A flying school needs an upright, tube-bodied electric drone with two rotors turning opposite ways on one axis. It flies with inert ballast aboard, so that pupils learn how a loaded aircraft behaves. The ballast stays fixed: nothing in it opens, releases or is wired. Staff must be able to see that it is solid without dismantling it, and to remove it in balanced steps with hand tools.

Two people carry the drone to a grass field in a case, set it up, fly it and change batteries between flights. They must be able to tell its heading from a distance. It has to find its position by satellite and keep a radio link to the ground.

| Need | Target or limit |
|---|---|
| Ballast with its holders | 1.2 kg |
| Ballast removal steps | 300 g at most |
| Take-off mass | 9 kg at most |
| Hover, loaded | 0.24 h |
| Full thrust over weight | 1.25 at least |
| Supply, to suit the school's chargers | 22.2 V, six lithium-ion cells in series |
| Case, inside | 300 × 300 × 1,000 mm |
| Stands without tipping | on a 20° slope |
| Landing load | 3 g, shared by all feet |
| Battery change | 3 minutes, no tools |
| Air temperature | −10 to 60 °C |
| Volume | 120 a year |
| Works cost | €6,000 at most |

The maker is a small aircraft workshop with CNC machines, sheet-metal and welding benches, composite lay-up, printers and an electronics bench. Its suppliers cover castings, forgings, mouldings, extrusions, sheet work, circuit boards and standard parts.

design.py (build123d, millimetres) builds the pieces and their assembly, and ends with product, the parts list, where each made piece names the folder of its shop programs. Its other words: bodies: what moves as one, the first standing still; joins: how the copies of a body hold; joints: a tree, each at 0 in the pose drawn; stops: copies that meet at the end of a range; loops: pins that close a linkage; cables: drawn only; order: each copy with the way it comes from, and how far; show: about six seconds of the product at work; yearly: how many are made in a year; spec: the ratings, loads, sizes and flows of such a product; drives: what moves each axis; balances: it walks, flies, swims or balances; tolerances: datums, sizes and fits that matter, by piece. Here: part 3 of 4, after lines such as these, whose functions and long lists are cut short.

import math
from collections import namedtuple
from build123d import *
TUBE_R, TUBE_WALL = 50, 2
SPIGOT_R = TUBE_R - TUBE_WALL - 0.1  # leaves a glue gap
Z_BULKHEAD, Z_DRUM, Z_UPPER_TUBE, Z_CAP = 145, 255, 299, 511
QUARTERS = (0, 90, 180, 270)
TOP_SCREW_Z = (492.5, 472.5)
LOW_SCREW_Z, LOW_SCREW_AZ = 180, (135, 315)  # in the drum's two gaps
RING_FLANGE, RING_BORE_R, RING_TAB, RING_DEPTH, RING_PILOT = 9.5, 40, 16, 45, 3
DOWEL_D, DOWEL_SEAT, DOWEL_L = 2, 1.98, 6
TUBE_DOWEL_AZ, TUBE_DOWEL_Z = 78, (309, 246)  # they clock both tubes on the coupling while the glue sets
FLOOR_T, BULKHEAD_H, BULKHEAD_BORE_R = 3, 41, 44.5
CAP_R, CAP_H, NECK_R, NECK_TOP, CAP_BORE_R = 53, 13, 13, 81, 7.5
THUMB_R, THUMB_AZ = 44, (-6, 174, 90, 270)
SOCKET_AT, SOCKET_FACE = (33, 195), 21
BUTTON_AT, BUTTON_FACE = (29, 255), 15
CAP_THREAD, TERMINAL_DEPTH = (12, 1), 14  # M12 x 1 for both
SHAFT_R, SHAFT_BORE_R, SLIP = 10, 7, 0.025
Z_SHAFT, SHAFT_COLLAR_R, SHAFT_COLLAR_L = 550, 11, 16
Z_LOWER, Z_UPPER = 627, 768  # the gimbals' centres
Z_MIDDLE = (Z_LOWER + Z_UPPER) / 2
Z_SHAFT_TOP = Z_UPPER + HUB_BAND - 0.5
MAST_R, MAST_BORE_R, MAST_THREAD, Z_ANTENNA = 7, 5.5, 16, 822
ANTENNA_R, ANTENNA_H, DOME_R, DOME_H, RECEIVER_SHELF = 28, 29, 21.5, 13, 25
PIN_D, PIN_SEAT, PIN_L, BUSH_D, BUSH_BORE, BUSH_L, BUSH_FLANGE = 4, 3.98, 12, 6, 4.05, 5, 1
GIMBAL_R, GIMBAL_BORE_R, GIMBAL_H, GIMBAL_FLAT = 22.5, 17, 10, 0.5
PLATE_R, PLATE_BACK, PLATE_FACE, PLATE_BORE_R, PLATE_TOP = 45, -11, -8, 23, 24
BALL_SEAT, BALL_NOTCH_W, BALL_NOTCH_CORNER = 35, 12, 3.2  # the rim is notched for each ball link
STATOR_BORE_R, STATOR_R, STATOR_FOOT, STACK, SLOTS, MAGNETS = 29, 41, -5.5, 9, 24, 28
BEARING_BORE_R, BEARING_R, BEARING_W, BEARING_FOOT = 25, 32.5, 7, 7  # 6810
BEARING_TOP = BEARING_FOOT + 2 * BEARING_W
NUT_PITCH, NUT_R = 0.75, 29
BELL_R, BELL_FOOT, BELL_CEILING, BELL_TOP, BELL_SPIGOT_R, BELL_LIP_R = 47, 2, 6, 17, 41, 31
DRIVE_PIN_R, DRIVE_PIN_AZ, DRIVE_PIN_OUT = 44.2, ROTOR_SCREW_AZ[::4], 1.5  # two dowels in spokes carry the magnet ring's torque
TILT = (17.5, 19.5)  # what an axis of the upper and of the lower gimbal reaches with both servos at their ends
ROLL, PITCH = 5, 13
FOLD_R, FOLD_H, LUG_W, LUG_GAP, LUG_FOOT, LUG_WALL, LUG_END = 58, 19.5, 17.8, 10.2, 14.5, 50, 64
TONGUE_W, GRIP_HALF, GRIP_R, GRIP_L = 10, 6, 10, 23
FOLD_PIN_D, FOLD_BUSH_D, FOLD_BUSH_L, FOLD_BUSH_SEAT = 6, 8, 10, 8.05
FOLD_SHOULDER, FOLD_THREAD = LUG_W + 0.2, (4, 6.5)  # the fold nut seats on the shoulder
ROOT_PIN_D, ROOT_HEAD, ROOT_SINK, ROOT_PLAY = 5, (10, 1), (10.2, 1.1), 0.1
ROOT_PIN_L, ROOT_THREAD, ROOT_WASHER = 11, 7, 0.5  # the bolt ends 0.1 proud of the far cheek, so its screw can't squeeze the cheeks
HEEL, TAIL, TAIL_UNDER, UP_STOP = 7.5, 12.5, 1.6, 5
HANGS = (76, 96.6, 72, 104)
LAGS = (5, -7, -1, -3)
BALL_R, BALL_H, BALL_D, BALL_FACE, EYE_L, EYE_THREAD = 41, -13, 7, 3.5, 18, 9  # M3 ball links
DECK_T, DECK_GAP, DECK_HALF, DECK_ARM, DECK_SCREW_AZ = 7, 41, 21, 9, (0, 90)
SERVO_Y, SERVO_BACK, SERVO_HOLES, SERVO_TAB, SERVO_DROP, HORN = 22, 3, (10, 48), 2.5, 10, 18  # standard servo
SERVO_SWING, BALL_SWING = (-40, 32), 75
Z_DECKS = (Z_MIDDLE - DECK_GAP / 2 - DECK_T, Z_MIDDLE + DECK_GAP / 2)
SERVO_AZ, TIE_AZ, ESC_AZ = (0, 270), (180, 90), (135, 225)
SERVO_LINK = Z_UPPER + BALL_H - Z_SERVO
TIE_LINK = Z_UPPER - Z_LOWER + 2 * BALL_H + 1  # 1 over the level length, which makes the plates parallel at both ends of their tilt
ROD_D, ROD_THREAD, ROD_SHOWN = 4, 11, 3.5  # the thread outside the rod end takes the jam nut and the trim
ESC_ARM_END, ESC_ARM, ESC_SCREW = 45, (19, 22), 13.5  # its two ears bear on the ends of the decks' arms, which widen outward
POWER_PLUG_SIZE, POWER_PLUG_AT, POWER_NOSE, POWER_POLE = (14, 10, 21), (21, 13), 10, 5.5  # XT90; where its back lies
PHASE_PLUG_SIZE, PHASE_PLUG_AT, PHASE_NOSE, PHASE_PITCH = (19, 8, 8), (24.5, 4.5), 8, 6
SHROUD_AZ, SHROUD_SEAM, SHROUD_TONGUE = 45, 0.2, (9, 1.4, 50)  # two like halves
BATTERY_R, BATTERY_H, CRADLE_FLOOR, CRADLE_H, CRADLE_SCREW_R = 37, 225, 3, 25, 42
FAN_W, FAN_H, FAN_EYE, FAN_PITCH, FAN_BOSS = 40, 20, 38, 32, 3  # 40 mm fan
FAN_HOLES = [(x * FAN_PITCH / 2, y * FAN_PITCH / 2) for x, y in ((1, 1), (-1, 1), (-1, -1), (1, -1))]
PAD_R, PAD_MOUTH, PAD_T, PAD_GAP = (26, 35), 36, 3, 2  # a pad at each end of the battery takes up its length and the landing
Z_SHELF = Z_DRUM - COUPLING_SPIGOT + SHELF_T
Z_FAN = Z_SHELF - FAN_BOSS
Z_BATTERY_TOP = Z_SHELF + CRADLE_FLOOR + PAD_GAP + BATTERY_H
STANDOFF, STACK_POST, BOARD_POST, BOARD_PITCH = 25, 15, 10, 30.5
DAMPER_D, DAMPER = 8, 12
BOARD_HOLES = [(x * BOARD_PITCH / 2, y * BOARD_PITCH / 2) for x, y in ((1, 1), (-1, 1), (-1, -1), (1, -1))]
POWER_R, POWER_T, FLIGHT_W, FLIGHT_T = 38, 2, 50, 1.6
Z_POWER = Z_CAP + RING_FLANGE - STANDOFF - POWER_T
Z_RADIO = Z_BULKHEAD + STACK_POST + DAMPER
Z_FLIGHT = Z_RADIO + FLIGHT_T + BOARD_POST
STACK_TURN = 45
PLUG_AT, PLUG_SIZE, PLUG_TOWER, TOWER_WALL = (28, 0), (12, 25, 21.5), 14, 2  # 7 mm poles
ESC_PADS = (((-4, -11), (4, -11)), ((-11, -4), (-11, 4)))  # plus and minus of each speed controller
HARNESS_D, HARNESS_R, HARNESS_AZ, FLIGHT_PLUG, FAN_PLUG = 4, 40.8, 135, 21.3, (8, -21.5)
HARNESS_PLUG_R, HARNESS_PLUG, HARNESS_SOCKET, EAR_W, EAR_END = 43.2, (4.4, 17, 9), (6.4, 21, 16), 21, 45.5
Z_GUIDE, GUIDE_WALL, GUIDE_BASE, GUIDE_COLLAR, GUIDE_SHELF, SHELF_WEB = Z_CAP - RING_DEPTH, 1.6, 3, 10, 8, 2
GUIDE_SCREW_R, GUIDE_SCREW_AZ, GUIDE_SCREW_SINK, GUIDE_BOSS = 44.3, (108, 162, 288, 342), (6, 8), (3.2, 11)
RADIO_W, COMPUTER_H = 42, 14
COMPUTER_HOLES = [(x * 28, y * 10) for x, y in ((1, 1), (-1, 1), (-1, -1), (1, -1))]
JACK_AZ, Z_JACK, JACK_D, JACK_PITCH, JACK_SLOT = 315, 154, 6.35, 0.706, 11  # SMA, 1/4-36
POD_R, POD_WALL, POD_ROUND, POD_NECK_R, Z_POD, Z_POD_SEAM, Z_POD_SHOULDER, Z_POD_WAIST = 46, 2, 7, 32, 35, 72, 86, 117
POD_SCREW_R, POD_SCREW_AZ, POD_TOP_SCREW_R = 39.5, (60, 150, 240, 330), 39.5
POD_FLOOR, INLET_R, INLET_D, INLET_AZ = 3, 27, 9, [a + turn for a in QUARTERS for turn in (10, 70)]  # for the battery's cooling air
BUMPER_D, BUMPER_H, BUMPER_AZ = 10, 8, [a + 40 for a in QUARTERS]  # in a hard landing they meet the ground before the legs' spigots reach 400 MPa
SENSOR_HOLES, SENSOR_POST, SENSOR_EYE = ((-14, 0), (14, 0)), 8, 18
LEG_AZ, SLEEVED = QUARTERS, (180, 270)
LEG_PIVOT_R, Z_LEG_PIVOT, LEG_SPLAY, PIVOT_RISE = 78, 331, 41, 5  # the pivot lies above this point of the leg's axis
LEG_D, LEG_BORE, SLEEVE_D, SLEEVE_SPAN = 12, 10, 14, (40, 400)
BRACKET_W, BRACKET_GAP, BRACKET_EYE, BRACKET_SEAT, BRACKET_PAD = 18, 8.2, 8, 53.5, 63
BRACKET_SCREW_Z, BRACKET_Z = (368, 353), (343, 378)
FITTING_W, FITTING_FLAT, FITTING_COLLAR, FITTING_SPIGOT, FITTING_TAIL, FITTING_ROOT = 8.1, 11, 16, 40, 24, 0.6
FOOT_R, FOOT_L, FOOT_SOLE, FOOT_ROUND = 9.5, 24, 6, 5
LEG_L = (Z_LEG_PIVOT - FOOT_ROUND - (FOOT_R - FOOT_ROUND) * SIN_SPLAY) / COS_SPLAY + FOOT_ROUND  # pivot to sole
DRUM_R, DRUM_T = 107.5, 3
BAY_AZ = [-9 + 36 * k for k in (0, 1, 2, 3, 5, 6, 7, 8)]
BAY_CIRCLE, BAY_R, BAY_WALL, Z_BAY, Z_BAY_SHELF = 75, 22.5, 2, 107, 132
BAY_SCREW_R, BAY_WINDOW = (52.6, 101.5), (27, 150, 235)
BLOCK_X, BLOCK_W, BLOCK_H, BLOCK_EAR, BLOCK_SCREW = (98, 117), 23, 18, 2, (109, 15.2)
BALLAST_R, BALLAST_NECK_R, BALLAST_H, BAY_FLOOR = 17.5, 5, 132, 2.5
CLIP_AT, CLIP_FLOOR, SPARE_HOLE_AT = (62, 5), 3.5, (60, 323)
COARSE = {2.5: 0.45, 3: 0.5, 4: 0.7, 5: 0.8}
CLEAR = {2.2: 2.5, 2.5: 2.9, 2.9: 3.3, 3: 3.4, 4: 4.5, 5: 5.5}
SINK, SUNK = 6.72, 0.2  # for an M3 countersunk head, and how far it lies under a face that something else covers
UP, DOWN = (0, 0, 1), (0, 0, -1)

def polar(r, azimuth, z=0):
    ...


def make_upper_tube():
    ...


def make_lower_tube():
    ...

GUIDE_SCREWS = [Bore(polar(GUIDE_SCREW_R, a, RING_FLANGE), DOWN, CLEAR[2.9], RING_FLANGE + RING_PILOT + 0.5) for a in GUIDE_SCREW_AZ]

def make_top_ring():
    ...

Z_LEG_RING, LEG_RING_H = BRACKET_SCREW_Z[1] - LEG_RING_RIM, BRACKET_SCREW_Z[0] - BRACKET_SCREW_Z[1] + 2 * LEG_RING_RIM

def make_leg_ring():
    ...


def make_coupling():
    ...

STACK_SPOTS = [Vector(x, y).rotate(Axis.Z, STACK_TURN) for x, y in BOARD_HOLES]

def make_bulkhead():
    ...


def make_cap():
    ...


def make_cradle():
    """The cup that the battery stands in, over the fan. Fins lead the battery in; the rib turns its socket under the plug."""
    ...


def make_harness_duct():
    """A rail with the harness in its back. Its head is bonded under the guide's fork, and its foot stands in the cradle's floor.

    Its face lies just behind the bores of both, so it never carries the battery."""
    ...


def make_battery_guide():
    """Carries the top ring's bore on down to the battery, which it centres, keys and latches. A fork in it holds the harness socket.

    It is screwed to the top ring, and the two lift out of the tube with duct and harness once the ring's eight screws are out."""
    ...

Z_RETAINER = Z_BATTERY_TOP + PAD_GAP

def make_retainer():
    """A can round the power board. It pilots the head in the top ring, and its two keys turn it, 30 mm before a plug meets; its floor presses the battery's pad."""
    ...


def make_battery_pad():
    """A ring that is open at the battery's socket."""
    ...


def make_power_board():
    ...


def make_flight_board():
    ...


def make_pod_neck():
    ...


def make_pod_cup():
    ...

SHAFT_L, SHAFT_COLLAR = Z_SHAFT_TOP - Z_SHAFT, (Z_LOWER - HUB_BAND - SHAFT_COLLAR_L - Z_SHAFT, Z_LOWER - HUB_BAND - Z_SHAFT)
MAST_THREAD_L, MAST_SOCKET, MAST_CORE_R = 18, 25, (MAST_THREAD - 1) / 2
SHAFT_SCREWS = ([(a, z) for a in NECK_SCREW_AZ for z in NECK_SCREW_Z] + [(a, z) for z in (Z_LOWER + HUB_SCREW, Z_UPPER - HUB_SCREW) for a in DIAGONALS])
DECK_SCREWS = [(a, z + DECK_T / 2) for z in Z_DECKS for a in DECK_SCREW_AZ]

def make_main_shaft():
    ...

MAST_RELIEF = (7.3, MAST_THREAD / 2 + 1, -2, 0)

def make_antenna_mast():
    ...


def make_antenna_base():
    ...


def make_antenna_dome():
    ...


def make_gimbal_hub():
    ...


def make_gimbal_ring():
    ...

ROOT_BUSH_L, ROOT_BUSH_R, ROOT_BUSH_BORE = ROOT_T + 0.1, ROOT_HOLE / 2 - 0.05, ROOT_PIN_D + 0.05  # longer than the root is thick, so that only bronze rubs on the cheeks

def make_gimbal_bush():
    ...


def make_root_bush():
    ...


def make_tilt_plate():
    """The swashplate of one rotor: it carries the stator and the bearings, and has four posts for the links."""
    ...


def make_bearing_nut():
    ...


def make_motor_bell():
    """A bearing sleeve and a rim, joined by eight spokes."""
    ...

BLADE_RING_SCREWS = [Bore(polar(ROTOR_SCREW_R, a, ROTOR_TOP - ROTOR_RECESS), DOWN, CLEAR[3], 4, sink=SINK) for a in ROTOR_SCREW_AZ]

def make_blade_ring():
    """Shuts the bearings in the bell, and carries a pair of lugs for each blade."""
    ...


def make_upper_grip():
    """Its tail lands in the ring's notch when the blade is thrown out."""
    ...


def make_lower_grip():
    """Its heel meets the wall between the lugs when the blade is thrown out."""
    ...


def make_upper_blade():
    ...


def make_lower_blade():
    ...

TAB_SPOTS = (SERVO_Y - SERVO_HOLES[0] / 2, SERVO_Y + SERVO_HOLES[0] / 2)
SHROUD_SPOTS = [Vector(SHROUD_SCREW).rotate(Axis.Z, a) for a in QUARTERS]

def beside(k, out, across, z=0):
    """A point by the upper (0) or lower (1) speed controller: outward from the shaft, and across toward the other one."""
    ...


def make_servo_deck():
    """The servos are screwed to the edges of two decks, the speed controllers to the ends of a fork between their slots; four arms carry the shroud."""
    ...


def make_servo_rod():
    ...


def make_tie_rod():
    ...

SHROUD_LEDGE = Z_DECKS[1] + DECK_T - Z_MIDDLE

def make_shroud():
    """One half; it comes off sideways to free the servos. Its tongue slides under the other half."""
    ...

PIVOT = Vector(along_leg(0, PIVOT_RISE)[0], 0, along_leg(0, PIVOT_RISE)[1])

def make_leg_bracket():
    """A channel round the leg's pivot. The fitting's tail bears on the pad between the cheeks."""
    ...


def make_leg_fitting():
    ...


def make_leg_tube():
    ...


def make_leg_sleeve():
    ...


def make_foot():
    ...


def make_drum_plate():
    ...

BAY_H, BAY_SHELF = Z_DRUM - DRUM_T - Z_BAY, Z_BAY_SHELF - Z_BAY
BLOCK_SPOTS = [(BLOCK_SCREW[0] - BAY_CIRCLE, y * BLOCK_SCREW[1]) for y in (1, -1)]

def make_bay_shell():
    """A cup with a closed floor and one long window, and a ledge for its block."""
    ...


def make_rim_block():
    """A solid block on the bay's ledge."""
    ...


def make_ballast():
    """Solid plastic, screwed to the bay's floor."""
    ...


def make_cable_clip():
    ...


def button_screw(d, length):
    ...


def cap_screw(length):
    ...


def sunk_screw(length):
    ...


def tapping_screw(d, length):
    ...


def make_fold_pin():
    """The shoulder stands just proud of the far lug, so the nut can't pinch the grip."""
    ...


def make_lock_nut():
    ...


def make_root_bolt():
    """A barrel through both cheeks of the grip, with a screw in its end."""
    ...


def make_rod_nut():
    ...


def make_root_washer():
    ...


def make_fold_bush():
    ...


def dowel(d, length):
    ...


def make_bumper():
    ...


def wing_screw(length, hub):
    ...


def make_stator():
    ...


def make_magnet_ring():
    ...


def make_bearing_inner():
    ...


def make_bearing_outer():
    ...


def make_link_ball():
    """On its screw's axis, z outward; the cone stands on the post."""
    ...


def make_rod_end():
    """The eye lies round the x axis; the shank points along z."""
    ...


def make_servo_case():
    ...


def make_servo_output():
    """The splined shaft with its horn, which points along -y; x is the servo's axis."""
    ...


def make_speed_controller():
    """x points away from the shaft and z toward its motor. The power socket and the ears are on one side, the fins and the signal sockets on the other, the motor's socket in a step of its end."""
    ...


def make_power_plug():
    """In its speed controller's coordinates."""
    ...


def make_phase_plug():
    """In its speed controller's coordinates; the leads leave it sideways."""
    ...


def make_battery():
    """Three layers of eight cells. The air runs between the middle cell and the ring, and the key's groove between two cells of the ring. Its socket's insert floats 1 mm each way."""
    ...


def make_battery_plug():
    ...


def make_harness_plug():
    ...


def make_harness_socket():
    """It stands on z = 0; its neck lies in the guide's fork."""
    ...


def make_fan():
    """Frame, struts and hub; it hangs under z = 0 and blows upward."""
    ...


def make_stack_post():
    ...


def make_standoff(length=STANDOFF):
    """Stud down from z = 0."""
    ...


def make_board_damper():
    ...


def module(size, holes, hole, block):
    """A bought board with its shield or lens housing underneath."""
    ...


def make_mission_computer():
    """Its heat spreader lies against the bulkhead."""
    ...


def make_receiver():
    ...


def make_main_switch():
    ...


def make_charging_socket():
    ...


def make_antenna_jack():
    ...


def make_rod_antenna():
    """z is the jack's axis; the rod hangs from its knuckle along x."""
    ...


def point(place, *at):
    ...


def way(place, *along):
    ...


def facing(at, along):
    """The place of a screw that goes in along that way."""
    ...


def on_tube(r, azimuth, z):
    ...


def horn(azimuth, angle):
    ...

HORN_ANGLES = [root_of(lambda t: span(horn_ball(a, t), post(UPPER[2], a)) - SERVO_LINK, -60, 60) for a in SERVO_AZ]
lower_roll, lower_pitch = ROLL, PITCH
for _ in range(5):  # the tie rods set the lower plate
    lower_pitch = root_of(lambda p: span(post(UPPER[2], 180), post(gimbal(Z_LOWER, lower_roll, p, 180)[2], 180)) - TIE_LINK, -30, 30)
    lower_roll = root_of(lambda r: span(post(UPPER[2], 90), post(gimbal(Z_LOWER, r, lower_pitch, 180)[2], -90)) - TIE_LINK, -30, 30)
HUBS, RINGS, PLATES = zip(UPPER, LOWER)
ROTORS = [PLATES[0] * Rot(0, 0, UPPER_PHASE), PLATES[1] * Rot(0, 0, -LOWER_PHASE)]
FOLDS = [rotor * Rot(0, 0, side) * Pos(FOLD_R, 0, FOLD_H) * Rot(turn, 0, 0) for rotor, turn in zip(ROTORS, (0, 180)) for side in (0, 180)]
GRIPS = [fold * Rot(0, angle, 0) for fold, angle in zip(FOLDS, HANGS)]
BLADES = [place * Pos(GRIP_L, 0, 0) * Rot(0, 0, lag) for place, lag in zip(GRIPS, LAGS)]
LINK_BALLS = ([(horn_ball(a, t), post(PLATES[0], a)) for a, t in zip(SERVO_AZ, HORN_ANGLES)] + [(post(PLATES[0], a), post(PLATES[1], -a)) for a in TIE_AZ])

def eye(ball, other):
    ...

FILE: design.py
EYES = [(eye(a, b), eye(b, a)) for a, b in LINK_BALLS]
BRACKETS = [Rot(0, 0, a) * Pos(LEG_PIVOT_R, 0, Z_LEG_PIVOT) for a in LEG_AZ]
LEGS = [bracket * Rot(0, -LEG_SPLAY, 0) for bracket in BRACKETS]
BAYS = [Rot(0, 0, a) * Pos(BAY_CIRCLE, 0, Z_BAY) for a in BAY_AZ]
STACK_PLACE = Rot(0, 0, STACK_TURN)
JACK = Rot(0, 0, JACK_AZ) * Pos(SPIGOT_R, 0, Z_JACK) * Rot(0, 90, 0)
FLIP = Rot(180, 0, 0)
ROOT_BOLT = Pos(GRIP_L, 0, GRIP_HALF - ROOT_SINK[1])

ESCS = [Pos(0, 0, Z_MIDDLE) * Rot(0, 0, a) * Rot(turn, 0, 0) for a, turn in zip(ESC_AZ, (0, 180))]
TAB_SCREWS = ([Rot(0, 0, a) * facing((DECK_HALF + SERVO_TAB, y, z + DECK_T / 2), (-1, 0, 0)) for a in SERVO_AZ for z in Z_DECKS for y in TAB_SPOTS]
              + [facing(beside(k, ESC_ARM_END + SERVO_TAB, ESC_SCREW, z + DECK_T / 2), polar(-1, a)) for k, a in enumerate(ESC_AZ) for z in Z_DECKS])

if __name__ == "__main__":
    gimbal_hub, gimbal_ring, gimbal_bush, gimbal_pin = make_gimbal_hub(), make_gimbal_ring(), make_gimbal_bush(), dowel(PIN_D, PIN_L)
    tilt_plate, stator, magnet_ring, motor_bell, bearing_nut = make_tilt_plate(), make_stator(), make_magnet_ring(), make_motor_bell(), make_bearing_nut()
    bearing_inner, bearing_outer, blade_ring = make_bearing_inner(), make_bearing_outer(), make_blade_ring()
    upper_grip, lower_grip, upper_blade, lower_blade = make_upper_grip(), make_lower_grip(), make_upper_blade(), make_lower_blade()
    fold_bush, root_bush, fold_pin, lock_nut = make_fold_bush(), make_root_bush(), make_fold_pin(), make_lock_nut()
    deck, servo_case, servo_output, speed_controller = make_servo_deck(), make_servo_case(), make_servo_output(), make_speed_controller()
    link_ball, rod_end, servo_rod, tie_rod = make_link_ball(), make_rod_end(), make_servo_rod(), make_tie_rod()
    rod_nut, small_dowel, root_washer, shroud, pad = make_rod_nut(), dowel(DOWEL_D, DOWEL_L), make_root_washer(), make_shroud(), make_battery_pad()
    bracket, fitting, leg_tube, sleeve, foot = make_leg_bracket(), make_leg_fitting(), make_leg_tube(), make_leg_sleeve(), make_foot()
    bay, block, ballast, standoff, damper = make_bay_shell(), make_rim_block(), make_ballast(), make_standoff(), make_board_damper()
    stack_post, bumper, fan_screw = make_stack_post(), make_bumper(), tapping_screw(2.9, 25)
    power_plug, phase_plug, root_bolt, board_post, guide_screw = make_power_plug(), make_phase_plug(), make_root_bolt(), make_standoff(BOARD_POST), tapping_screw(2.9, 13)
    m3x6, m3x8, m4x6, m4x10 = button_screw(3, 6), button_screw(3, 8), button_screw(4, 6), button_screw(4, 10)
    m3x14, sunk_m3x8, small_tapper, tapper = cap_screw(14), sunk_screw(8), tapping_screw(2.2, 6.5), tapping_screw(2.9, 9.5)
    long_tapper, thumb_screw, wing = tapping_screw(2.2, 9.5), wing_screw(10, 15), wing_screw(22, 7)
    assembly = Compound(children=[
        Pos(0, 0, Z_DRUM) * make_coupling(),  # Coupling-1
        Pos(0, 0, Z_UPPER_TUBE) * make_upper_tube(),  # Upper tube-1
        Pos(0, 0, Z_BULKHEAD) * Rot(0, 0, JACK_AZ) * make_lower_tube(),  # Lower tube-1
        *[on_tube(TUBE_R - DOWEL_L, TUBE_DOWEL_AZ, z) * small_dowel for z in TUBE_DOWEL_Z],  # Tube dowel
        Pos(0, 0, Z_CAP) * make_top_ring(),  # Top ring-1
        Pos(0, 0, Z_GUIDE) * make_battery_guide(),  # Battery guide-1
        Pos(0, 0, Z_GUIDE) * Rot(0, 0, HARNESS_AZ) * make_harness_duct(),  # Harness duct-1
        *[Pos(bore.at + (0, 0, Z_CAP - GUIDE_SCREW_SINK[1])) * guide_screw for bore in GUIDE_SCREWS],  # Guide screw
        Rot(0, 0, HARNESS_AZ) * Pos(HARNESS_PLUG_R, 0, Z_GUIDE + GUIDE_SHELF) * make_harness_socket(),  # Harness socket-1
        *[on_tube(TUBE_R, a, z) * m4x6 for a in QUARTERS for z in TOP_SCREW_Z],  # Top ring screw
        Pos(0, 0, Z_LEG_RING) * make_leg_ring(),  # Leg ring-1
        Pos(0, 0, Z_BULKHEAD) * make_bulkhead(),  # Bulkhead-1
        *[on_tube(TUBE_R, a, LOW_SCREW_Z) * m3x6 for a in LOW_SCREW_AZ],  # Bulkhead screw
        Pos(0, 0, Z_SHELF) * make_cradle(),  # Battery cradle-1
        *[Pos(polar(CRADLE_SCREW_R, a, Z_SHELF + 2)) * m3x6 for a in QUARTERS],  # Cradle screw
        Pos(0, 0, Z_FAN) * make_fan(),  # Fan-1
        *[Pos(x, y, Z_FAN - FAN_H) * FLIP * fan_screw for x, y in FAN_HOLES],  # Fan screw
        Pos(0, 0, Z_BATTERY_TOP) * make_battery(),  # Battery-1
        Pos(0, 0, Z_RETAINER) * make_retainer(),  # Battery retainer-1
        *[Pos(0, 0, z) * pad for z in (Z_RETAINER, Z_SHELF + CRADLE_FLOOR + PAD_T)],  # Battery pad
        Pos(0, 0, Z_POWER) * make_power_board(),  # Power board-1
        Pos(*PLUG_AT, Z_POWER) * make_battery_plug(),  # Battery plug-1
        Rot(0, 0, HARNESS_AZ) * Pos(HARNESS_PLUG_R, 0, Z_POWER) * make_harness_plug(),  # Harness plug-1
        *[Pos(x, y, Z_CAP + RING_FLANGE) * FLIP * standoff for x, y in BOARD_HOLES],  # Standoff
        *[Pos(at + (0, 0, Z_BULKHEAD)) * stack_post for at in STACK_SPOTS],  # Stack post
        *[Pos(at + (0, 0, Z_BULKHEAD - FLOOR_T + SUNK)) * FLIP * sunk_m3x8 for at in STACK_SPOTS],  # Post screw
        *[Pos(x, y, Z_POWER - 3) * FLIP * button_screw(3, 10) for x, y in BOARD_HOLES],  # Retainer screw
        Pos(0, 0, Z_RADIO) * STACK_PLACE * module((RADIO_W, RADIO_W), BOARD_HOLES, 3.2, (22, 22, 10)),  # Radio-1
        *[Pos(at + (0, 0, Z_RADIO - DAMPER)) * damper for at in STACK_SPOTS],  # Board damper
        *[Pos(at + (0, 0, Z_RADIO + FLIGHT_T)) * board_post for at in STACK_SPOTS],  # Board post
        Pos(0, 0, Z_FLIGHT) * STACK_PLACE * make_flight_board(),  # Flight board-1
        *[Pos(at + (0, 0, Z_FLIGHT + FLIGHT_T)) * m3x6 for at in STACK_SPOTS],  # Board screw
        Pos(0, 0, Z_BULKHEAD - FLOOR_T) * make_mission_computer(),  # Mission computer-1
        *[Pos(x, y, Z_BULKHEAD - FLOOR_T - 5) * FLIP * m3x8 for x, y in COMPUTER_HOLES],  # Computer screw
        JACK * make_antenna_jack(),  # Antenna jack-1
        JACK * Pos(0, 0, 5) * Rot(0, 0, 1) * make_rod_antenna(),  # Rod antenna-1
        Pos(0, 0, Z_POD_SEAM) * make_pod_neck(),  # Pod neck-1
        Pos(0, 0, Z_POD) * make_pod_cup(),  # Pod cup-1
        *[Pos(polar(INLET_R, a, Z_POD)) * bumper for a in BUMPER_AZ],  # Bumper
        *[Pos(polar(POD_TOP_SCREW_R, a, Z_BULKHEAD)) * tapper for a in QUARTERS],  # Pod screw
        *[Pos(polar(POD_SCREW_R, a, Z_POD_SEAM - 2.5)) * FLIP * tapper for a in POD_SCREW_AZ],  # Pod screw
        Pos(0, 0, Z_POD + SENSOR_POST) * module((36, 22), SENSOR_HOLES, CLEAR[2.2], (12, 12, 7)),  # Flow sensor-1
        *[Pos(x, y, Z_POD + SENSOR_POST + FLIGHT_T) * small_tapper for x, y in SENSOR_HOLES],  # Sensor screw
        Pos(0, 0, Z_CAP) * make_cap(),  # Cap-1
        *[Pos(polar(THUMB_R, a, Z_CAP + CAP_H)) * Rot(0, 0, turn) * thumb_screw for a, turn in zip(THUMB_AZ, (-20, 35, 0, 0))],  # Thumb screw
        Pos(polar(*BUTTON_AT, Z_CAP + CAP_H)) * make_main_switch(),  # Main switch-1
        Pos(polar(*SOCKET_AT, Z_CAP + CAP_H)) * make_charging_socket(),  # Charging socket-1
        Pos(0, 0, Z_SHAFT) * make_main_shaft(),  # Main shaft-1
        *[on_tube(NECK_R, a, z) * m3x6 for a, z in SHAFT_SCREWS],  # Shaft screw
        Pos(0, 0, Z_SHAFT_TOP) * make_antenna_mast(),  # Antenna mast-1
        Pos(0, 0, Z_ANTENNA) * make_antenna_base(),  # Antenna base-1
        Pos(0, 0, Z_ANTENNA + RECEIVER_SHELF) * make_receiver(),  # Satellite receiver-1
        Pos(0, 0, Z_ANTENNA + ANTENNA_H) * make_antenna_dome(),  # Antenna dome-1
        *[Pos(0, 0, z) * deck for z in Z_DECKS],  # Servo deck
        *[on_tube(DECK_HALF, a, z) * m3x14 for a, z in DECK_SCREWS],  # Deck screw
        *[Rot(0, 0, a) * Pos(0, 0, Z_MIDDLE) * servo_case for a in SERVO_AZ],  # Servo case
        *[horn(a, t) * servo_output for a, t in zip(SERVO_AZ, HORN_ANGLES)],  # Servo output
        *[place * speed_controller for place in ESCS],  # Speed controller
        *[place * power_plug for place in ESCS],  # Power plug
        *[place * phase_plug for place in ESCS],  # Phase plug
        *[place * m3x8 for place in TAB_SCREWS],  # Tab screw
        *[Rot(0, 0, a) * Pos(0, 0, Z_MIDDLE) * shroud for a in (0, 180)],  # Shroud
        *[Pos(at + (0, 0, Z_MIDDLE + SHROUD_LEDGE + 2.5)) * m3x8 for at in SHROUD_SPOTS],  # Shroud screw
        *[place * link_ball for pair in LINK_BALLS for place in pair],  # Link ball
        *[place * Pos(0, 0, BALL_FACE) * m3x14 for pair in LINK_BALLS for place in pair],  # Ball screw
        *[place * rod_end for pair in EYES for place in pair],  # Rod end
        *[place * Pos(0, 0, EYE_L) * rod_nut for pair in EYES for place in pair],  # Rod nut
        *[pair[0] * Pos(0, 0, EYE_L + ROD_SHOWN) * servo_rod for pair in EYES[:2]],  # Servo rod
        *[pair[0] * Pos(0, 0, EYE_L + ROD_SHOWN) * tie_rod for pair in EYES[2:]],  # Tie rod
        *[place * gimbal_hub for place in HUBS],  # Gimbal hub
        *[place * gimbal_ring for place in RINGS],  # Gimbal ring
        *[place * facing(polar(GIMBAL_BORE_R - GIMBAL_FLAT, a), polar(1, a)) * gimbal_bush for place in RINGS for a in (0, 180)],  # Gimbal bush
        *[place * on_tube(GIMBAL_R - GIMBAL_FLAT, a, 0) * gimbal_bush for place in RINGS for a in (90, 270)],  # Gimbal bush
        *[place * on_tube(SHAFT_R + 0.3, a, 0) * gimbal_pin for place in HUBS for a in (0, 180)],  # Gimbal pin
        *[place * on_tube(STATOR_BORE_R - 0.3 - PIN_L, a, 0) * gimbal_pin for place in PLATES for a in (90, 270)],  # Gimbal pin
        *[place * tilt_plate for place in PLATES],  # Tilt plate
        *[place * Pos(0, 0, STATOR_FOOT) * stator for place in PLATES],  # Motor stator
        *[place * Pos(0, 0, BEARING_FOOT + k * BEARING_W) * bearing_inner for place in PLATES for k in (0, 1)],  # Bearing inner ring
        *[place * Pos(0, 0, BEARING_FOOT + k * BEARING_W) * bearing_outer for place in ROTORS for k in (0, 1)],  # Bearing outer ring
        *[place * Pos(0, 0, BEARING_TOP) * bearing_nut for place in PLATES],  # Bearing nut
        *[place * motor_bell for place in ROTORS],  # Motor bell
        *[place * Pos(0, 0, BELL_CEILING) * magnet_ring for place in ROTORS],  # Motor rotor
        *[place * Pos(polar(DRIVE_PIN_R, a, BELL_CEILING - DRIVE_PIN_OUT)) * small_dowel for place in ROTORS for a in DRIVE_PIN_AZ],  # Drive pin
        *[place * blade_ring for place in ROTORS],  # Blade ring
        *[place * Pos(bore.at) * sunk_m3x8 for place in ROTORS for bore in BLADE_RING_SCREWS],  # Ring screw
        *[place * facing((0, LUG_W / 2, 0), (0, -1, 0)) * fold_pin for place in FOLDS],  # Fold pin
        *[place * facing((0, LUG_W / 2 - FOLD_SHOULDER, 0), (0, 1, 0)) * lock_nut for place in FOLDS],  # Fold nut
        *[place * upper_grip for place in GRIPS[:2]],  # Upper grip
        *[place * lower_grip for place in GRIPS[2:]],  # Lower grip
        *[place * facing((0, -FOLD_BUSH_L / 2, 0), (0, -1, 0)) * fold_bush for place in GRIPS],  # Fold bush
        *[place * upper_blade for place in BLADES[:2]],  # Upper blade
        *[place * lower_blade for place in BLADES[2:]],  # Lower blade
        *[place * Pos(0, 0, -ROOT_BUSH_L / 2) * root_bush for place in BLADES],  # Root bush
        *[place * ROOT_BOLT * root_bolt for place in GRIPS],  # Root bolt
        *[place * ROOT_BOLT * Pos(0, 0, -ROOT_PIN_L) * FLIP * root_washer for place in GRIPS],  # Root washer
        *[place * ROOT_BOLT * Pos(0, 0, -ROOT_PIN_L - ROOT_WASHER) * FLIP * m3x6 for place in GRIPS],  # Root screw
        *[place * bracket for place in BRACKETS],  # Leg bracket
        *[on_tube(BRACKET_SEAT, a, z) * m4x10 for a in LEG_AZ for z in BRACKET_SCREW_Z],  # Bracket screw
        *[place * Pos(PIVOT - (0, BRACKET_W / 2, 0)) * Rot(90, 0, 0) * Rot(0, 0, 80) * wing for place in BRACKETS],  # Wing screw
        *[place * fitting for place in LEGS],  # Leg fitting
        *[place * Pos(0, 0, FOOT_SOLE - LEG_L) * leg_tube for place in LEGS],  # Leg tube
        *[LEGS[LEG_AZ.index(a)] * Pos(0, 0, -SLEEVE_SPAN[1]) * sleeve for a in SLEEVED],  # Leg sleeve
        *[place * Pos(0, 0, -LEG_L) * foot for place in LEGS],  # Foot
        Pos(0, 0, Z_DRUM) * make_drum_plate(),  # Drum plate-1
        Pos(polar(*CLIP_AT, Z_DRUM)) * Rot(0, 0, 15) * make_cable_clip(),  # Cable clip-1
        Pos(polar(*CLIP_AT, Z_DRUM + CLIP_FLOOR)) * button_screw(2.5, 6),  # Clip screw-1
        *[place * bay for place in BAYS],  # Bay shell
        *[Pos(polar(r, a, Z_DRUM)) * long_tapper for a in BAY_AZ for r in BAY_SCREW_R],  # Bay screw
        *[place * Pos(0, 0, BAY_SHELF) * block for place in BAYS],  # Rim block
        *[place * Pos(x, y, BAY_SHELF + BLOCK_EAR) * small_tapper for place in BAYS for x, y in BLOCK_SPOTS],  # Block screw
        *[place * Pos(0, 0, BAY_FLOOR) * ballast for place in BAYS],  # Ballast
        *[place * FLIP * tapper for place in BAYS],  # Ballast screw
    ])


# ================================================================ product
def copies(name, *numbers):
    return [f"{name}-{k}" for k in numbers]


def run(name, first, last):
    return copies(name, *range(first, last + 1))


def made(name, material, finish, **more):
    return {name: {"folder": name.lower().replace(" ", "_"), "material": material, "finish": finish, **more}}


def screws(size, *names):
    return {name: {"bought": size, "finish": STAINLESS} for name in names}


def thread(male, d, pitch, start, end):
    return {"male": male, "d": d, "pitch": pitch, "from": [0, 0, start], "to": [0, 0, end]}


def rod_threads(centres):
    plain = centres - 2 * (EYE_L + ROD_SHOWN)
    return [thread(True, 3, 0.5, -ROD_THREAD, -1), thread(True, 3, 0.5, plain + 1, plain + ROD_THREAD)]


def put(names, along=UP, travel=30):
    return {"put": [names] if isinstance(names, str) else names, "from": list(along), "travel": travel}


def hinge(name, on, moves, place, axis, **more):
    return {"name": name, "type": "hinge", "on": on, "moves": moves, "at": list(place.position), "axis": list(way(place, *axis)), **more}


AL6061, AL7075, STAINLESS = "aluminium 6061-T6", "aluminium 7075-T6", "stainless steel"
BLACK_METAL, BRIGHT, BLACK, CARBON, WHITE = "#1f2024 anodised aluminium", "aluminium", "#24252a plastic", "#2a2a2c plastic", "white plastic"
MOTOR = "frameless brushless outrunner motor 82 x 9, 24N28P, 320 KV, 22.2 V, 1.3 kW, sensorless, with two drive notches in its ring"
SERVO = "low-profile brushless servo 8.4 V, 3.5 N m, 0.1 s per 60 degrees, with position sensor and 25T horn"
BEARING, ROD_END = "ball bearing 6810-ZZ C4, 50 x 65 x 7, greased for 9,000 rpm", "M3 ball link with standoff ball"
pieces = {
    **made("Upper tube", "phenolic laminate", CARBON), **made("Lower tube", "phenolic laminate", CARBON),
    **made("Coupling", AL6061, BLACK_METAL), **made("Top ring", AL6061, BLACK_METAL), **made("Leg ring", AL6061, BRIGHT), **made("Bulkhead", AL6061, BLACK_METAL),
    **made("Cap", AL6061, BLACK_METAL), **made("Battery cradle", "PA12", BLACK), **made("Battery retainer", "PA12", BLACK), **made("Battery pad", "foam", "dark grey foam"),
    **made("Battery guide", "PA12", BLACK), **made("Power board", "FR4", "green"), **made("Flight board", "FR4", "green"), **made("Pod neck", "PA12", BLACK), **made("Pod cup", "PA12", BLACK),
    **made("Main shaft", "stainless steel 304", "stainless steel", threads=[thread(False, MAST_THREAD, 1, SHAFT_L, SHAFT_L - MAST_THREAD_L - 1)]),
    **made("Antenna mast", AL6061, BRIGHT, threads=[thread(True, MAST_THREAD, 1, -MAST_THREAD_L, MAST_RELIEF[2])]),
    **made("Antenna base", AL6061, BLACK_METAL), **made("Antenna dome", "PA12", WHITE),
    **made("Gimbal hub", AL7075, BRIGHT), **made("Gimbal ring", AL7075, BRIGHT), **made("Gimbal bush", "phosphor bronze", "bronze"),
    **made("Tilt plate", AL7075, BLACK_METAL, inside=BRIGHT, threads=[thread(True, 2 * BEARING_BORE_R, NUT_PITCH, BEARING_TOP, PLATE_TOP - 0.6)]),
    **made("Bearing nut", AL6061, BRIGHT, threads=[thread(False, 2 * BEARING_BORE_R, NUT_PITCH, 0, PLATE_TOP - BEARING_TOP)]),
    **made("Motor bell", "steel C45", "nickel"), **made("Blade ring", AL7075, BRIGHT), **made("Upper grip", AL7075, BRIGHT), **made("Lower grip", AL7075, BRIGHT),
    **made("Root bush", "phosphor bronze", "bronze"),
    **made("Upper blade", "PPS-GF40", BLACK), **made("Lower blade", "PPS-GF40", BLACK),
    **made("Servo deck", AL6061, BLACK_METAL), **made("Shroud", "PA12", BLACK),
    **made("Servo rod", "stainless steel 303", "stainless steel", threads=rod_threads(SERVO_LINK)), **made("Tie rod", "stainless steel 303", "stainless steel", threads=rod_threads(TIE_LINK)),
    **made("Leg bracket", AL7075, BLACK_METAL), **made("Leg fitting", AL7075, BLACK_METAL), **made("Leg sleeve", "PVC", "#45b394 plastic"), **made("Foot", "rubber EPDM", "black rubber"),
    **made("Drum plate", AL6061, "#3a3b44 anodised aluminium"), **made("Cable clip", "PA12", BLACK), **made("Bay shell", "ASA", BLACK), **made("Rim block", "PA12", BLACK),
    **made("Ballast", "HDPE", WHITE), **made("Harness duct", "PA12", BLACK),
    "Leg tube": {"bought": "carbon fibre tube 12 x 10, cut to length and deburred", "material": "carbon fibre", "finish": CARBON, "grams": 22},
    "Motor stator": {"bought": MOTOR, "finish": "copper", "grams": 185},
    "Motor rotor": {"bought": MOTOR, "finish": "blackened steel", "grams": 92},
    "Bearing inner ring": {"bought": BEARING, "finish": "steel", "grams": 19},
    "Bearing outer ring": {"bought": BEARING, "finish": "steel", "grams": 31},
    "Servo case": {"bought": SERVO, "finish": "black plastic", "grams": 58},
    "Servo output": {"bought": SERVO, "finish": BRIGHT, "grams": 6, "threads": [{"male": False, "d": 3, "pitch": 0.5, "from": [BALL_SEAT, -HORN, 0], "to": [30, -HORN, 0]}]},
    "Rod end": {"bought": ROD_END, "finish": "black plastic", "grams": 1, "threads": [thread(False, 3, 0.5, EYE_L, EYE_L - EYE_THREAD)]},
    "Link ball": {"bought": ROD_END, "finish": "steel", "grams": 1.4},
    "Speed controller": {"bought": "brushless speed controller (ESC) 6S 120 A, 70 x 35 x 20, with heat sink, 8.4 V 10 A servo supply and keyed sockets", "finish": BLACK_METAL, "grams": 85},
    "Power plug": {"bought": "keyed power plug XT90, two 4.5 mm poles, 90 A", "finish": "yellow plastic", "grams": 7},
    "Phase plug": {"bought": "keyed right-angle motor plug, three 4 mm poles, 100 A", "finish": "black plastic", "grams": 5},
    "Battery": {"bought": "lithium-ion battery pack 6S4P 22.2 V 18 Ah of tabless 21700 cells that allow 70 C, 9 milliohm, 200 A, with air channels, handle, floating socket, protection board, balancer and thermistor",
                "finish": "#2d4f8f plastic", "grams": 2150},
    "Battery plug": {"bought": "blind-mate battery plug for boards, keyed, two 7 mm poles for 150 A lasting and two signal pins", "finish": "yellow plastic", "grams": 18},
    "Harness plug": {"bought": "blind-mate plug for boards, 2 x 8 poles at 2 mm, 3 A", "finish": "black plastic", "grams": 1},
    "Harness socket": {"bought": "floating blind-mate panel socket, 2 x 8 poles at 2 mm, 3 A", "finish": "black plastic", "grams": 2.5},
    "Fan": {"bought": "axial fan 40 x 40 x 20, 5 V 1.5 W, 5 l/s", "finish": "black plastic", "grams": 28},
    "Fold bush": {"bought": "dry plain bush 6 x 8 x 10, steel with PTFE lining", "material": "steel", "finish": "steel", "grams": 1.6},
    "Radio": {"bought": "data radio module 5 V 2 W", "finish": "#1d5c3a plastic", "grams": 28},
    "Mission computer": {"bought": "computer module 5 V 5 W with heat spreader", "finish": BLACK_METAL, "grams": 45},
    "Flow sensor": {"bought": "optical flow and range sensor 5 V 0.5 W", "finish": "black plastic", "grams": 8},
    "Satellite receiver": {"bought": "GNSS receiver with patch antenna and compass 5 V 0.4 W", "finish": "#c9b08a plastic", "grams": 22},
    "Main switch": {"bought": "latching push button changeover switch M12, 36 V 2 A", "finish": "black plastic", "grams": 8, "threads": [thread(True, *CAP_THREAD, 0, -6)]},
    "Charging socket": {"bought": "charging socket M12, 2 poles, 8 A, with screw cap", "finish": "blackened steel", "grams": 14, "threads": [thread(True, *CAP_THREAD, 0, -6)]},
    "Antenna jack": {"bought": "SMA panel jack, 1/4-36", "finish": "brass", "grams": 4, "threads": [thread(True, JACK_D, JACK_PITCH, -8, 0), thread(True, JACK_D, JACK_PITCH, 2, 11)]},
    "Rod antenna": {"bought": "SMA rod antenna with knuckle", "finish": "black plastic", "grams": 18, "threads": [thread(False, JACK_D, JACK_PITCH, 0, 6)]},
    "Standoff": {"bought": "hexagon standoff M3 x 25, male and female", "material": "aluminium", "finish": BRIGHT, "grams": 1.7, "threads": [thread(True, 3, 0.5, 0, -5), thread(False, 3, 0.5, STANDOFF, STANDOFF - 7)]},
    "Stack post": {"bought": "hexagon standoff M3 x 15, female at both ends", "material": "aluminium", "finish": BRIGHT, "grams": 0.9, "threads": [thread(False, 3, 0.5, 0, 7), thread(False, 3, 0.5, STACK_POST, STACK_POST - 7)]},
    "Board post": {"bought": "hexagon standoff M3 x 10, male and female", "material": "aluminium", "finish": BRIGHT, "grams": 0.7, "threads": [thread(True, 3, 0.5, 0, -5), thread(False, 3, 0.5, BOARD_POST, BOARD_POST - 7)]},
    "Board damper": {"bought": "silicone gel damper M3, 8 x 12, male and female, 0.6 N/mm along and 0.12 N/mm across", "finish": "black rubber", "grams": 1.5,
                     "threads": [thread(True, 3, 0.5, 0, -6), thread(False, 3, 0.5, DAMPER, DAMPER - 5)]},
    "Thumb screw": {"bought": "wing knob screw M5 x 10, tall, with locking patch", "finish": "black plastic", "grams": 7, "threads": [thread(True, 5, 0.8, 0, -10)]},
    "Wing screw": {"bought": "wing knob screw M5 x 22, plain shank", "finish": "black plastic", "grams": 7.5, "threads": [thread(True, 5, 0.8, -12, -22)]},
    "Fold pin": {"bought": "hardened low-head shoulder screw 6 x 18, M4", "material": "steel", "finish": "steel", "grams": 5.9,
                 "threads": [thread(True, FOLD_THREAD[0], COARSE[4], -FOLD_SHOULDER, -FOLD_SHOULDER - FOLD_THREAD[1])]},

    "Tube dowel": {"bought": "ISO2338 2x6"}, "Drive pin": {"bought": "ISO2338 2x6"}, "Bumper": {"bought": "FOOT 10x8", "finish": "black rubber"},
    "Fold nut": {"bought": "ISO10511 M4"}, "Rod nut": {"bought": "ISO4035 M3"}, "Gimbal pin": {"bought": "ISO2338 4x12"},
    "Root bolt": {"bought": "hardened and ground pivot barrel 5 x 11 with flat head, tapped M3", "material": "steel", "finish": STAINLESS, "grams": 1.9,
                  "threads": [thread(False, 3, 0.5, -ROOT_PIN_L, ROOT_THREAD - ROOT_PIN_L)]},
    "Root washer": {"bought": "ISO7089 M3", "finish": STAINLESS},
    **screws("ISO10642 M3x8", "Ring screw", "Post screw"), **screws("TAPPING 2.9x25", "Fan screw"), **screws("TAPPING 2.9x13", "Guide screw"),
    **screws("ISO7380 M4x6", "Top ring screw"), **screws("ISO7380 M4x10", "Bracket screw"), **screws("ISO7380 M3x10", "Retainer screw"),
    **screws("ISO7380 M3x6", "Shaft screw", "Bulkhead screw", "Cradle screw", "Board screw", "Root screw"), **screws("ISO7380 M2.5x6", "Clip screw"),
    **screws("ISO7380 M3x8", "Computer screw", "Tab screw", "Shroud screw"),
    **screws("ISO4762 M3x14", "Deck screw", "Ball screw"), **screws("TAPPING 2.2x6.5", "Sensor screw", "Block screw"), **screws("TAPPING 2.2x9.5", "Bay screw"), **screws("TAPPING 2.9x9.5", "Pod screw", "Ballast screw"),
}

# Machine screws in metal, the bearing nuts and the mast go in with medium thread lock
bodies, joints, loops, stops, joins, units = {"frame": ["Coupling-1"]}, [], [], [], [], []
BALLS_ON = {"upper": (2, 4, 5, 7), "lower": (6, 8)}
for k, (side, z, roll, pitch) in enumerate((("upper", Z_UPPER, ROLL, PITCH), ("lower", Z_LOWER, lower_roll, lower_pitch))):
    n, pair, outer = k + 1, (2 * k + 1, 2 * k + 2), (2 * k + 5, 2 * k + 6)
    hub, ring, plate, bell = (f"{name}-{n}" for name in ("Gimbal hub", "Gimbal ring", "Tilt plate", "Motor bell"))
    bodies[f"{side} gimbal"] = [ring] + copies("Gimbal bush", *pair, *outer)
    bodies[f"{side} plate"] = ([plate, f"Motor stator-{n}", f"Bearing nut-{n}"] + copies("Gimbal pin", *outer) + copies("Bearing inner ring", *pair)
                               + copies("Link ball", *BALLS_ON[side]) + copies("Ball screw", *BALLS_ON[side]))
    bodies[f"{side} rotor"] = ([bell, f"Motor rotor-{n}", f"Blade ring-{n}"] + copies("Bearing outer ring", *pair) + run("Ring screw", 8 * k + 1, 8 * k + 8)
                               + copies("Drive pin", *pair) + copies("Fold pin", *pair) + copies("Fold nut", *pair))
    swing = TILT[k]
    joints += [hinge(f"{side} roll", "frame", f"{side} gimbal", RINGS[k], (1, 0, 0), range=[-swing - roll, swing - roll]),
               hinge(f"{side} pitch", f"{side} gimbal", f"{side} plate", RINGS[k], (0, 1 - 2 * k, 0), range=[-swing - pitch, swing - pitch]),
               hinge(f"{side} rotor", f"{side} plate", f"{side} rotor", PLATES[k], (0, 0, -1))]
    joins += ([[bush, ring, "press"] for bush in bodies[f"{side} gimbal"][1:]] + [[pin, hub, "press"] for pin in copies("Gimbal pin", *pair)]
              + [[pin, plate, "press"] for pin in copies("Gimbal pin", *outer)] + [[pin, bell, "press"] for pin in copies("Drive pin", *pair)]
              + [[race, bell, "press"] for race in copies("Bearing outer ring", *pair)] + [[f"Motor stator-{n}", plate, "glue"], [f"Motor rotor-{n}", bell, "press"]])
    out = way(PLATES[k], *UP)
    units.append([
        put(ring),
        *[put(f"Gimbal bush-{c}", way(RINGS[k], -s, 0, 0), 8) for c, s in zip(pair, (1, -1))],
        *[put(f"Gimbal bush-{c}", way(RINGS[k], 0, s, 0), 8) for c, s in zip(outer, (1, -1))],
        put(hub, way(HUBS[k], *DOWN), 15),
        *[put(f"Gimbal pin-{c}", (s, 0, 0), 15) for c, s in zip(pair, (1, -1))],
        put(plate, out, 35),
        *[put(f"Gimbal pin-{c}", way(PLATES[k], 0, s, 0), 15) for c, s in zip(outer, (1, -1))],
        put(f"Motor stator-{n}", out, 35),
        {"group": f"{side} bell", "steps": [put(bell), put(copies("Drive pin", *pair), -out, 10), put(f"Motor rotor-{n}", -out, 10),
                                            *[put(copies("Bearing outer ring", c) + copies("Bearing inner ring", c), out, 20) for c in pair]]},
        put(f"@{side} bell", out, 35), put(f"Bearing nut-{n}", out, 10), put(f"Blade ring-{n}", out, 15), put(run("Ring screw", 8 * k + 1, 8 * k + 8), out, 12)])

SPREAD = {f"{side} fold {c}": -HANGS[2 * k + c - 1] for k, side in enumerate(("upper", "lower")) for c in (1, 2)}
STRAIGHT = {f"{side} lag {c}": -LAGS[2 * k + c - 1] for k, side in enumerate(("upper", "lower")) for c in (1, 2)}
blade_steps = []
for k, (side, c) in enumerate((("upper", 1), ("upper", 2), ("lower", 1), ("lower", 2))):
    n, grip_copy, blade_copy = k + 1, f"{side.title()} grip-{c}", f"{side.title()} blade-{c}"
    bodies[f"{side} grip {c}"], bodies[f"{side} blade {c}"] = [grip_copy, f"Fold bush-{n}", f"Root bolt-{n}", f"Root washer-{n}", f"Root screw-{n}"], [blade_copy, f"Root bush-{n}"]
    first = {name: angle for name, angle in SPREAD.items() if side == "lower" and name.startswith("upper")}  # the upper blades hang over the lower ones
    joints += [hinge(f"{side} fold {c}", f"{side} rotor", f"{side} grip {c}", FOLDS[k], (0, 1, 0), range=[-HANGS[k] - UP_STOP, 0], holds_by="load", after=first),
               hinge(f"{side} lag {c}", f"{side} grip {c}", f"{side} blade {c}", BLADES[k], UP, range=[-90 - LAGS[k], 90 - LAGS[k]], holds_by="load",
                     after={**first, f"{side} fold {c}": -HANGS[k]})]
    stops.append({"joint": f"{side} fold {c}", "at": -HANGS[k] - UP_STOP, "between": [grip_copy, f"Blade ring-{k // 2 + 1}"]})
    joins += [[f"Fold bush-{n}", grip_copy, "glue"], [f"Root bush-{n}", blade_copy, "glue"]]
    blade_steps = [{"group": f"{side} blade {c}", "steps": [put(blade_copy), put(f"Root bush-{n}", way(GRIPS[k], *UP), 10)]},
                   {"group": f"{side} grip {c}", "steps": [put(grip_copy), put(f"Fold bush-{n}", way(GRIPS[k], 0, 1, 0), 12), put(f"@{side} blade {c}", way(GRIPS[k], 1, 0, 0), 28),
                                                           put(f"Root bolt-{n}", way(GRIPS[k], *UP), 15), put(f"Root washer-{n}", way(GRIPS[k], *DOWN), 5), put(f"Root screw-{n}", way(GRIPS[k], *DOWN), 9)]},
                   put(f"@{side} grip {c}", way(FOLDS[k], 1, 0, 0), 25), put(f"Fold pin-{n}", way(FOLDS[k], 0, 1, 0), 27), put(f"Fold nut-{n}", way(FOLDS[k], 0, -1, 0), 9)] + blade_steps

LINKS = (("pitch link", "Servo rod-1", "pitch horn", "upper plate"), ("roll link", "Servo rod-2", "roll horn", "upper plate"),
         ("pitch tie", "Tie rod-1", "upper plate", "lower plate"), ("roll tie", "Tie rod-2", "upper plate", "lower plate"))
for k, name in enumerate(("pitch", "roll")):
    bodies[f"{name} horn"] = [f"Servo output-{k + 1}", f"Link ball-{2 * k + 1}", f"Ball screw-{2 * k + 1}"]
    joints.append(hinge(f"{name} servo", "frame", f"{name} horn", horn(SERVO_AZ[k], 0) * Pos(28, 0, 0), (1, 0, 0), range=[end - HORN_ANGLES[k] for end in SERVO_SWING]))
link_groups = []
for k, (name, rod, start, end) in enumerate(LINKS):
    bodies[name] = [rod] + copies("Rod end", 2 * k + 1, 2 * k + 2) + copies("Rod nut", 2 * k + 1, 2 * k + 2)
    joints.append({"name": name, "type": "ball", "on": start, "moves": name, "at": list(EYES[k][0].position), "axis": list(way(EYES[k][0], *UP)), "range": [-BALL_SWING, BALL_SWING]})
    loops.append({"between": [name, end], "type": "ball", "at": list(EYES[k][1].position)})
    link_groups.append({"group": name, "steps": [put(rod), *[step for n, place in enumerate(EYES[k], 2 * k + 1) for step in (
        put(f"Rod nut-{n}", way(place, *DOWN), 12), put([f"Rod end-{n}", f"Link ball-{n}"], way(place, *DOWN), 12))]]})


def ball_screw(number):
    return put(f"Ball screw-{number}", way(LINK_BALLS[(number - 1) // 2][(number - 1) % 2], *UP), 19)


def leg_fold(d):
    """How far a leg of that diameter swings in before it meets the drum plate."""
    x, z = DRUM_R - LEG_PIVOT_R - PIVOT.X, Z_LEG_PIVOT + PIVOT.Z - Z_DRUM
    return LEG_SPLAY - math.degrees(math.atan2(x, z) + math.asin((d / 2 + PIVOT_RISE) / math.hypot(x, z)))


bracket_steps, leg_steps = [], []
for k, azimuth in enumerate(LEG_AZ):
    n, sleeves = k + 1, copies("Leg sleeve", SLEEVED.index(azimuth) + 1) if azimuth in SLEEVED else []
    bodies[f"leg {n}"] = [f"Leg fitting-{n}", f"Leg tube-{n}", f"Foot-{n}"] + sleeves
    reach = leg_fold(SLEEVE_D if sleeves else LEG_D)  # the drum stops it short of plumb
    joints.append(hinge(f"leg {n}", "frame", f"leg {n}", BRACKETS[k] * Pos(PIVOT), (0, 1, 0), range=[0, reach], holds_by=[f"Leg bracket-{n}", f"Leg fitting-{n}"], lifted=True))
    stops += [{"joint": f"leg {n}", "at": 0, "between": [f"Leg fitting-{n}", f"Leg bracket-{n}"]}, {"joint": f"leg {n}", "at": reach, "between": [(sleeves or [f"Leg tube-{n}"])[0], "Drum plate-1"]}]
    joins += [[f"Leg tube-{n}", f"Leg fitting-{n}", "glue"], [f"Foot-{n}", f"Leg tube-{n}", "press"]] + [[name, f"Leg tube-{n}", "glue"] for name in sleeves]
    down = way(LEGS[k], *DOWN)
    bracket_steps += [put(f"Leg bracket-{n}", polar(1, azimuth), 10), put(copies("Bracket screw", 2 * k + 1, 2 * k + 2), polar(1, azimuth), 40)]
    leg_steps += [{"group": f"leg {n}", "steps": [put(f"Leg tube-{n}"), put(f"Leg fitting-{n}", -down, FITTING_SPIGOT + 4), *[put(name, down, 400) for name in sleeves], put(f"Foot-{n}", down, 22)]},
                  put(f"@leg {n}", way(LEGS[k], 1, 0, 0), 25), put(f"Wing screw-{n}", polar(1, azimuth - 90), 26)]

joins += [["Upper tube-1", "Coupling-1", "glue"], ["Lower tube-1", "Coupling-1", "glue"], ["Drum plate-1", "Coupling-1", "glue"], ["Leg ring-1", "Upper tube-1", "glue"],
          ["Battery pad-1", "Battery retainer-1", "glue"], ["Battery pad-2", "Battery cradle-1", "glue"],
          ["Harness duct-1", "Battery guide-1", "glue"], ["Battery guide-1", "Battery-1", "snap"], ["Battery plug-1", "Power board-1", "solder"], ["Harness plug-1", "Power board-1", "solder"],
          ["Antenna base-1", "Antenna mast-1", "glue"], ["Satellite receiver-1", "Antenna base-1", "glue"], ["Antenna dome-1", "Antenna base-1", "glue"],
          *[[f"{plug}-{n}", f"Speed controller-{n}", "press"] for plug in ("Power plug", "Phase plug") for n in (1, 2)],
          *[[pin, "Coupling-1", "press"] for pin in run("Tube dowel", 1, 2)], *[[name, "Pod cup-1", "glue"] for name in run("Bumper", 1, 4)]]


def shaft_screws(first, last):
    return [put(f"Shaft screw-{n}", polar(1, SHAFT_SCREWS[n - 1][0]), 8) for n in range(first, last + 1)]


def controller(k):
    """It goes in with its power leads plugged on; their bare ends are fed down the shaft. Later it slides out off that plug, which a finger holds between the decks' arms."""
    n, out = k + 1, polar(1, ESC_AZ[k])
    return [{"group": f"controller {n}", "steps": [put(f"Speed controller-{n}"), put(f"Power plug-{n}", -out, POWER_NOSE + 2)]},
            put(f"@controller {n}", out, 40), put(copies("Tab screw", 2 * k + 9, 2 * k + 10), out, 12)]


def plug_motor(k):
    """The plug comes in between shroud and tilt plate, and is pushed home along the shaft."""
    lift = way(ESCS[k], 0, 0, PHASE_NOSE + PHASE_PLUG_SIZE[2] + 0.5)
    return {"put": [f"Phase plug-{k + 1}"], "path": [list(lift), list(polar(45, ESC_AZ[k]))]}


order = [
    {"group": "cradle", "steps": [put("Battery cradle-1"), put("Fan-1", DOWN, 10), put(run("Fan screw", 1, 4), DOWN, 28), put("Battery pad-2", UP, 45)]},
    put("Coupling-1"), put("Drum plate-1", DOWN, 25), put("@cradle", UP, 140), put(run("Cradle screw", 1, 4), UP, 115),
    put("Lower tube-1", DOWN, 20), put("Tube dowel-2", polar(1, TUBE_DOWEL_AZ), 8),
    {"group": "pod", "steps": [put("Pod cup-1"), put("Flow sensor-1", UP, 40), put(run("Sensor screw", 1, 2), UP, 40), put("Pod neck-1", UP, 10), put(run("Pod screw", 5, 8), DOWN, 48),
                               put(run("Bumper", 1, 4), DOWN, 10)]},
    {"group": "avionics", "steps": [put("Bulkhead-1"), put("Antenna jack-1", polar(1, JACK_AZ), 12), put(run("Stack post", 1, 4), UP, 50), put(run("Post screw", 1, 4), DOWN, 12),
                                    put("Mission computer-1", DOWN, 10), put(run("Computer screw", 1, 4), DOWN, 20), put("@pod", DOWN, 20), put(run("Pod screw", 1, 4), UP, 55),
                                    put(run("Board damper", 1, 4), UP, 35), put("Radio-1", UP, 30), put(run("Board post", 1, 4), UP, 20), put("Flight board-1", UP, 15), put(run("Board screw", 1, 4), UP, 10)]},
    put("@avionics", DOWN, 55), *[put(f"Bulkhead screw-{k + 1}", polar(1, a), 9) for k, a in enumerate(LOW_SCREW_AZ)],
    put("Cable clip-1", UP, 10), put("Clip screw-1", UP, 18),
    *[step for n in range(1, 9) for step in (
        {"group": f"bay {n}", "steps": [put(f"Bay shell-{n}"), put(f"Ballast-{n}", UP, BAY_H), put(f"Ballast screw-{n}", DOWN, 12), put(f"Rim block-{n}", polar(1, BAY_AZ[n - 1]), 25),
                                        put(copies("Block screw", 2 * n - 1, 2 * n), UP, 10)]},
        put(f"@bay {n}", polar(1, BAY_AZ[n - 1]), 60), put(copies("Bay screw", 2 * n - 1, 2 * n), UP, 10))],
    put("Rod antenna-1", polar(1, JACK_AZ), 15),
    put("Leg ring-1", UP, 10), put("Upper tube-1", UP, 80), put("Tube dowel-1", polar(1, TUBE_DOWEL_AZ), 8), *bracket_steps,
    {"group": "top ring", "steps": [put("Battery guide-1"), put("Harness duct-1", polar(1, HARNESS_AZ), 12), put("Harness socket-1", polar(1, HARNESS_AZ), 12), put("Top ring-1", UP, 48), put(run("Guide screw", 1, 4), UP, 23)]},
    put("@top ring", UP, 275), *[put(copies("Top ring screw", 2 * k + 1, 2 * k + 2), polar(1, a), 9) for k, a in enumerate(QUARTERS)],
    *leg_steps, put("Battery-1", UP, 285),
    *link_groups,
    {"group": "lower motor", "steps": units[1]},
    {"group": "upper motor", "steps": units[0] + [put("@pitch tie", way(LINK_BALLS[2][0], *UP), 20), ball_screw(5), put("@roll tie", way(LINK_BALLS[3][0], *UP), 20), ball_screw(7)]},
    {"group": "retainer", "steps": [put("Battery retainer-1"), put("Battery pad-1", DOWN, 12)]},
    {"group": "power board", "steps": [put("Power board-1"), put(["Battery plug-1", "Harness plug-1"], DOWN, 10)]},
    {"group": "head", "steps": [
        put("Cap-1"), put(["Main switch-1", "Charging socket-1"], UP, 25), put("Main shaft-1", UP, 48), *shaft_screws(1, 4), put("@lower motor", UP, 190), *shaft_screws(5, 8),
        *[step for k in (0, 1) for step in (put(f"Servo deck-{k + 1}", UP, 105), put(f"Deck screw-{2 * k + 1}", (1, 0, 0), 17), put(f"Deck screw-{2 * k + 2}", (0, 1, 0), 17))],
        *controller(0), *controller(1), plug_motor(1),
        *[step for k, a in enumerate(SERVO_AZ) for step in (put([f"Servo case-{k + 1}", f"Servo output-{k + 1}"], polar(1, a), 50), put(run("Tab screw", 4 * k + 1, 4 * k + 4), polar(1, a), 12))],
        put("@pitch link", polar(1, SERVO_AZ[0]), 20), ball_screw(1), put("@roll link", polar(1, SERVO_AZ[1]), 20), ball_screw(3),
        put("Shroud-1", polar(1, SHROUD_AZ), 60), put("Shroud-2", polar(-1, SHROUD_AZ), 60), put(run("Shroud screw", 1, 4), UP, 15), put("@upper motor", UP, 140), *shaft_screws(9, 12), *[ball_screw(n) for n in (2, 4, 6, 8)],
        plug_motor(0), put("Antenna mast-1", UP, 40), put("Antenna base-1", UP, 14), put("Satellite receiver-1", UP, 8), put("Antenna dome-1", UP, 12),
        put(run("Standoff", 1, 4), DOWN, 16), put("@power board", DOWN, 10), put("@retainer", DOWN, 52), put(run("Retainer screw", 1, 4), DOWN, 42)]},
    put("@head", UP, 65), *[put(f"Thumb screw-{n}", UP, 12) for n in range(1, 5)], *blade_steps,
]

LEVEL = {"pitch servo": -HORN_ANGLES[0], "roll servo": -HORN_ANGLES[1]}
BACK, FORTH = SERVO_SWING[0] + 1, SERVO_SWING[1] - 1


def spun(turns, pitch=0, roll=0):
    return {"upper rotor": 360 * turns, "lower rotor": 360 * turns, "pitch servo": LEVEL["pitch servo"] + pitch, "roll servo": LEVEL["roll servo"] + roll}


def lead(d, finish, *corners):
    """A cable on the frame through these corners, each bent to a little over three diameters."""
    corners = [Vector(corner) for corner in corners]
    ways = [(b - a).normalized() for a, b in zip(corners, corners[1:])]
    through = [(corners[0], ways[0])]
    for corner, before, after in zip(corners[1:], ways, ways[1:]):
        leg = BEND * d * math.tan(math.radians(before.get_angle(after)) / 2)
        through += [(corner - before * leg, before), (corner + after * leg, after)]
    through.append((corners[-1], ways[-1]))
    through = [now for now, last in zip(through, [None] + through) if last is None or (now[0] - last[0]).length > 0.5]
    return {"d": d, "finish": finish, "through": [["frame", list(at), list(along)] for at, along in through]}


def up_the_shaft(d, finish, plug, lane, *onward):
    """From the power board into one lane of the shaft's bore, and on through these corners."""
    rise = 5 if d > 2 else 9
    return lead(d, finish, (*plug, Z_POWER_TOP), (*plug, Z_POWER_TOP + rise), (*lane, Z_CAP + RING_FLANGE - 4), *onward)


def power_lead(k, pole):
    """Out of the shaft's window, between the two speed controllers and into its plug. pole: 0 plus, 1 minus."""
    end = point(ESCS[k], *POWER_PLUG_AT, (1 - 2 * pole) * POWER_POLE)
    lane = (POWER_LANES[end.Z > Z_MIDDLE], (1 - 2 * k) * LANE_SIDE)
    turn = beside(k, POWER_PLUG_AT[1] + math.sqrt(2) * LANE_SIDE, POWER_PLUG_AT[1], end.Z)
    return up_the_shaft(POWER_LEAD, (RED_LEAD, BLACK_LEAD)[pole], ESC_PADS[1 - k][pole], lane, (*lane, end.Z), turn, end)
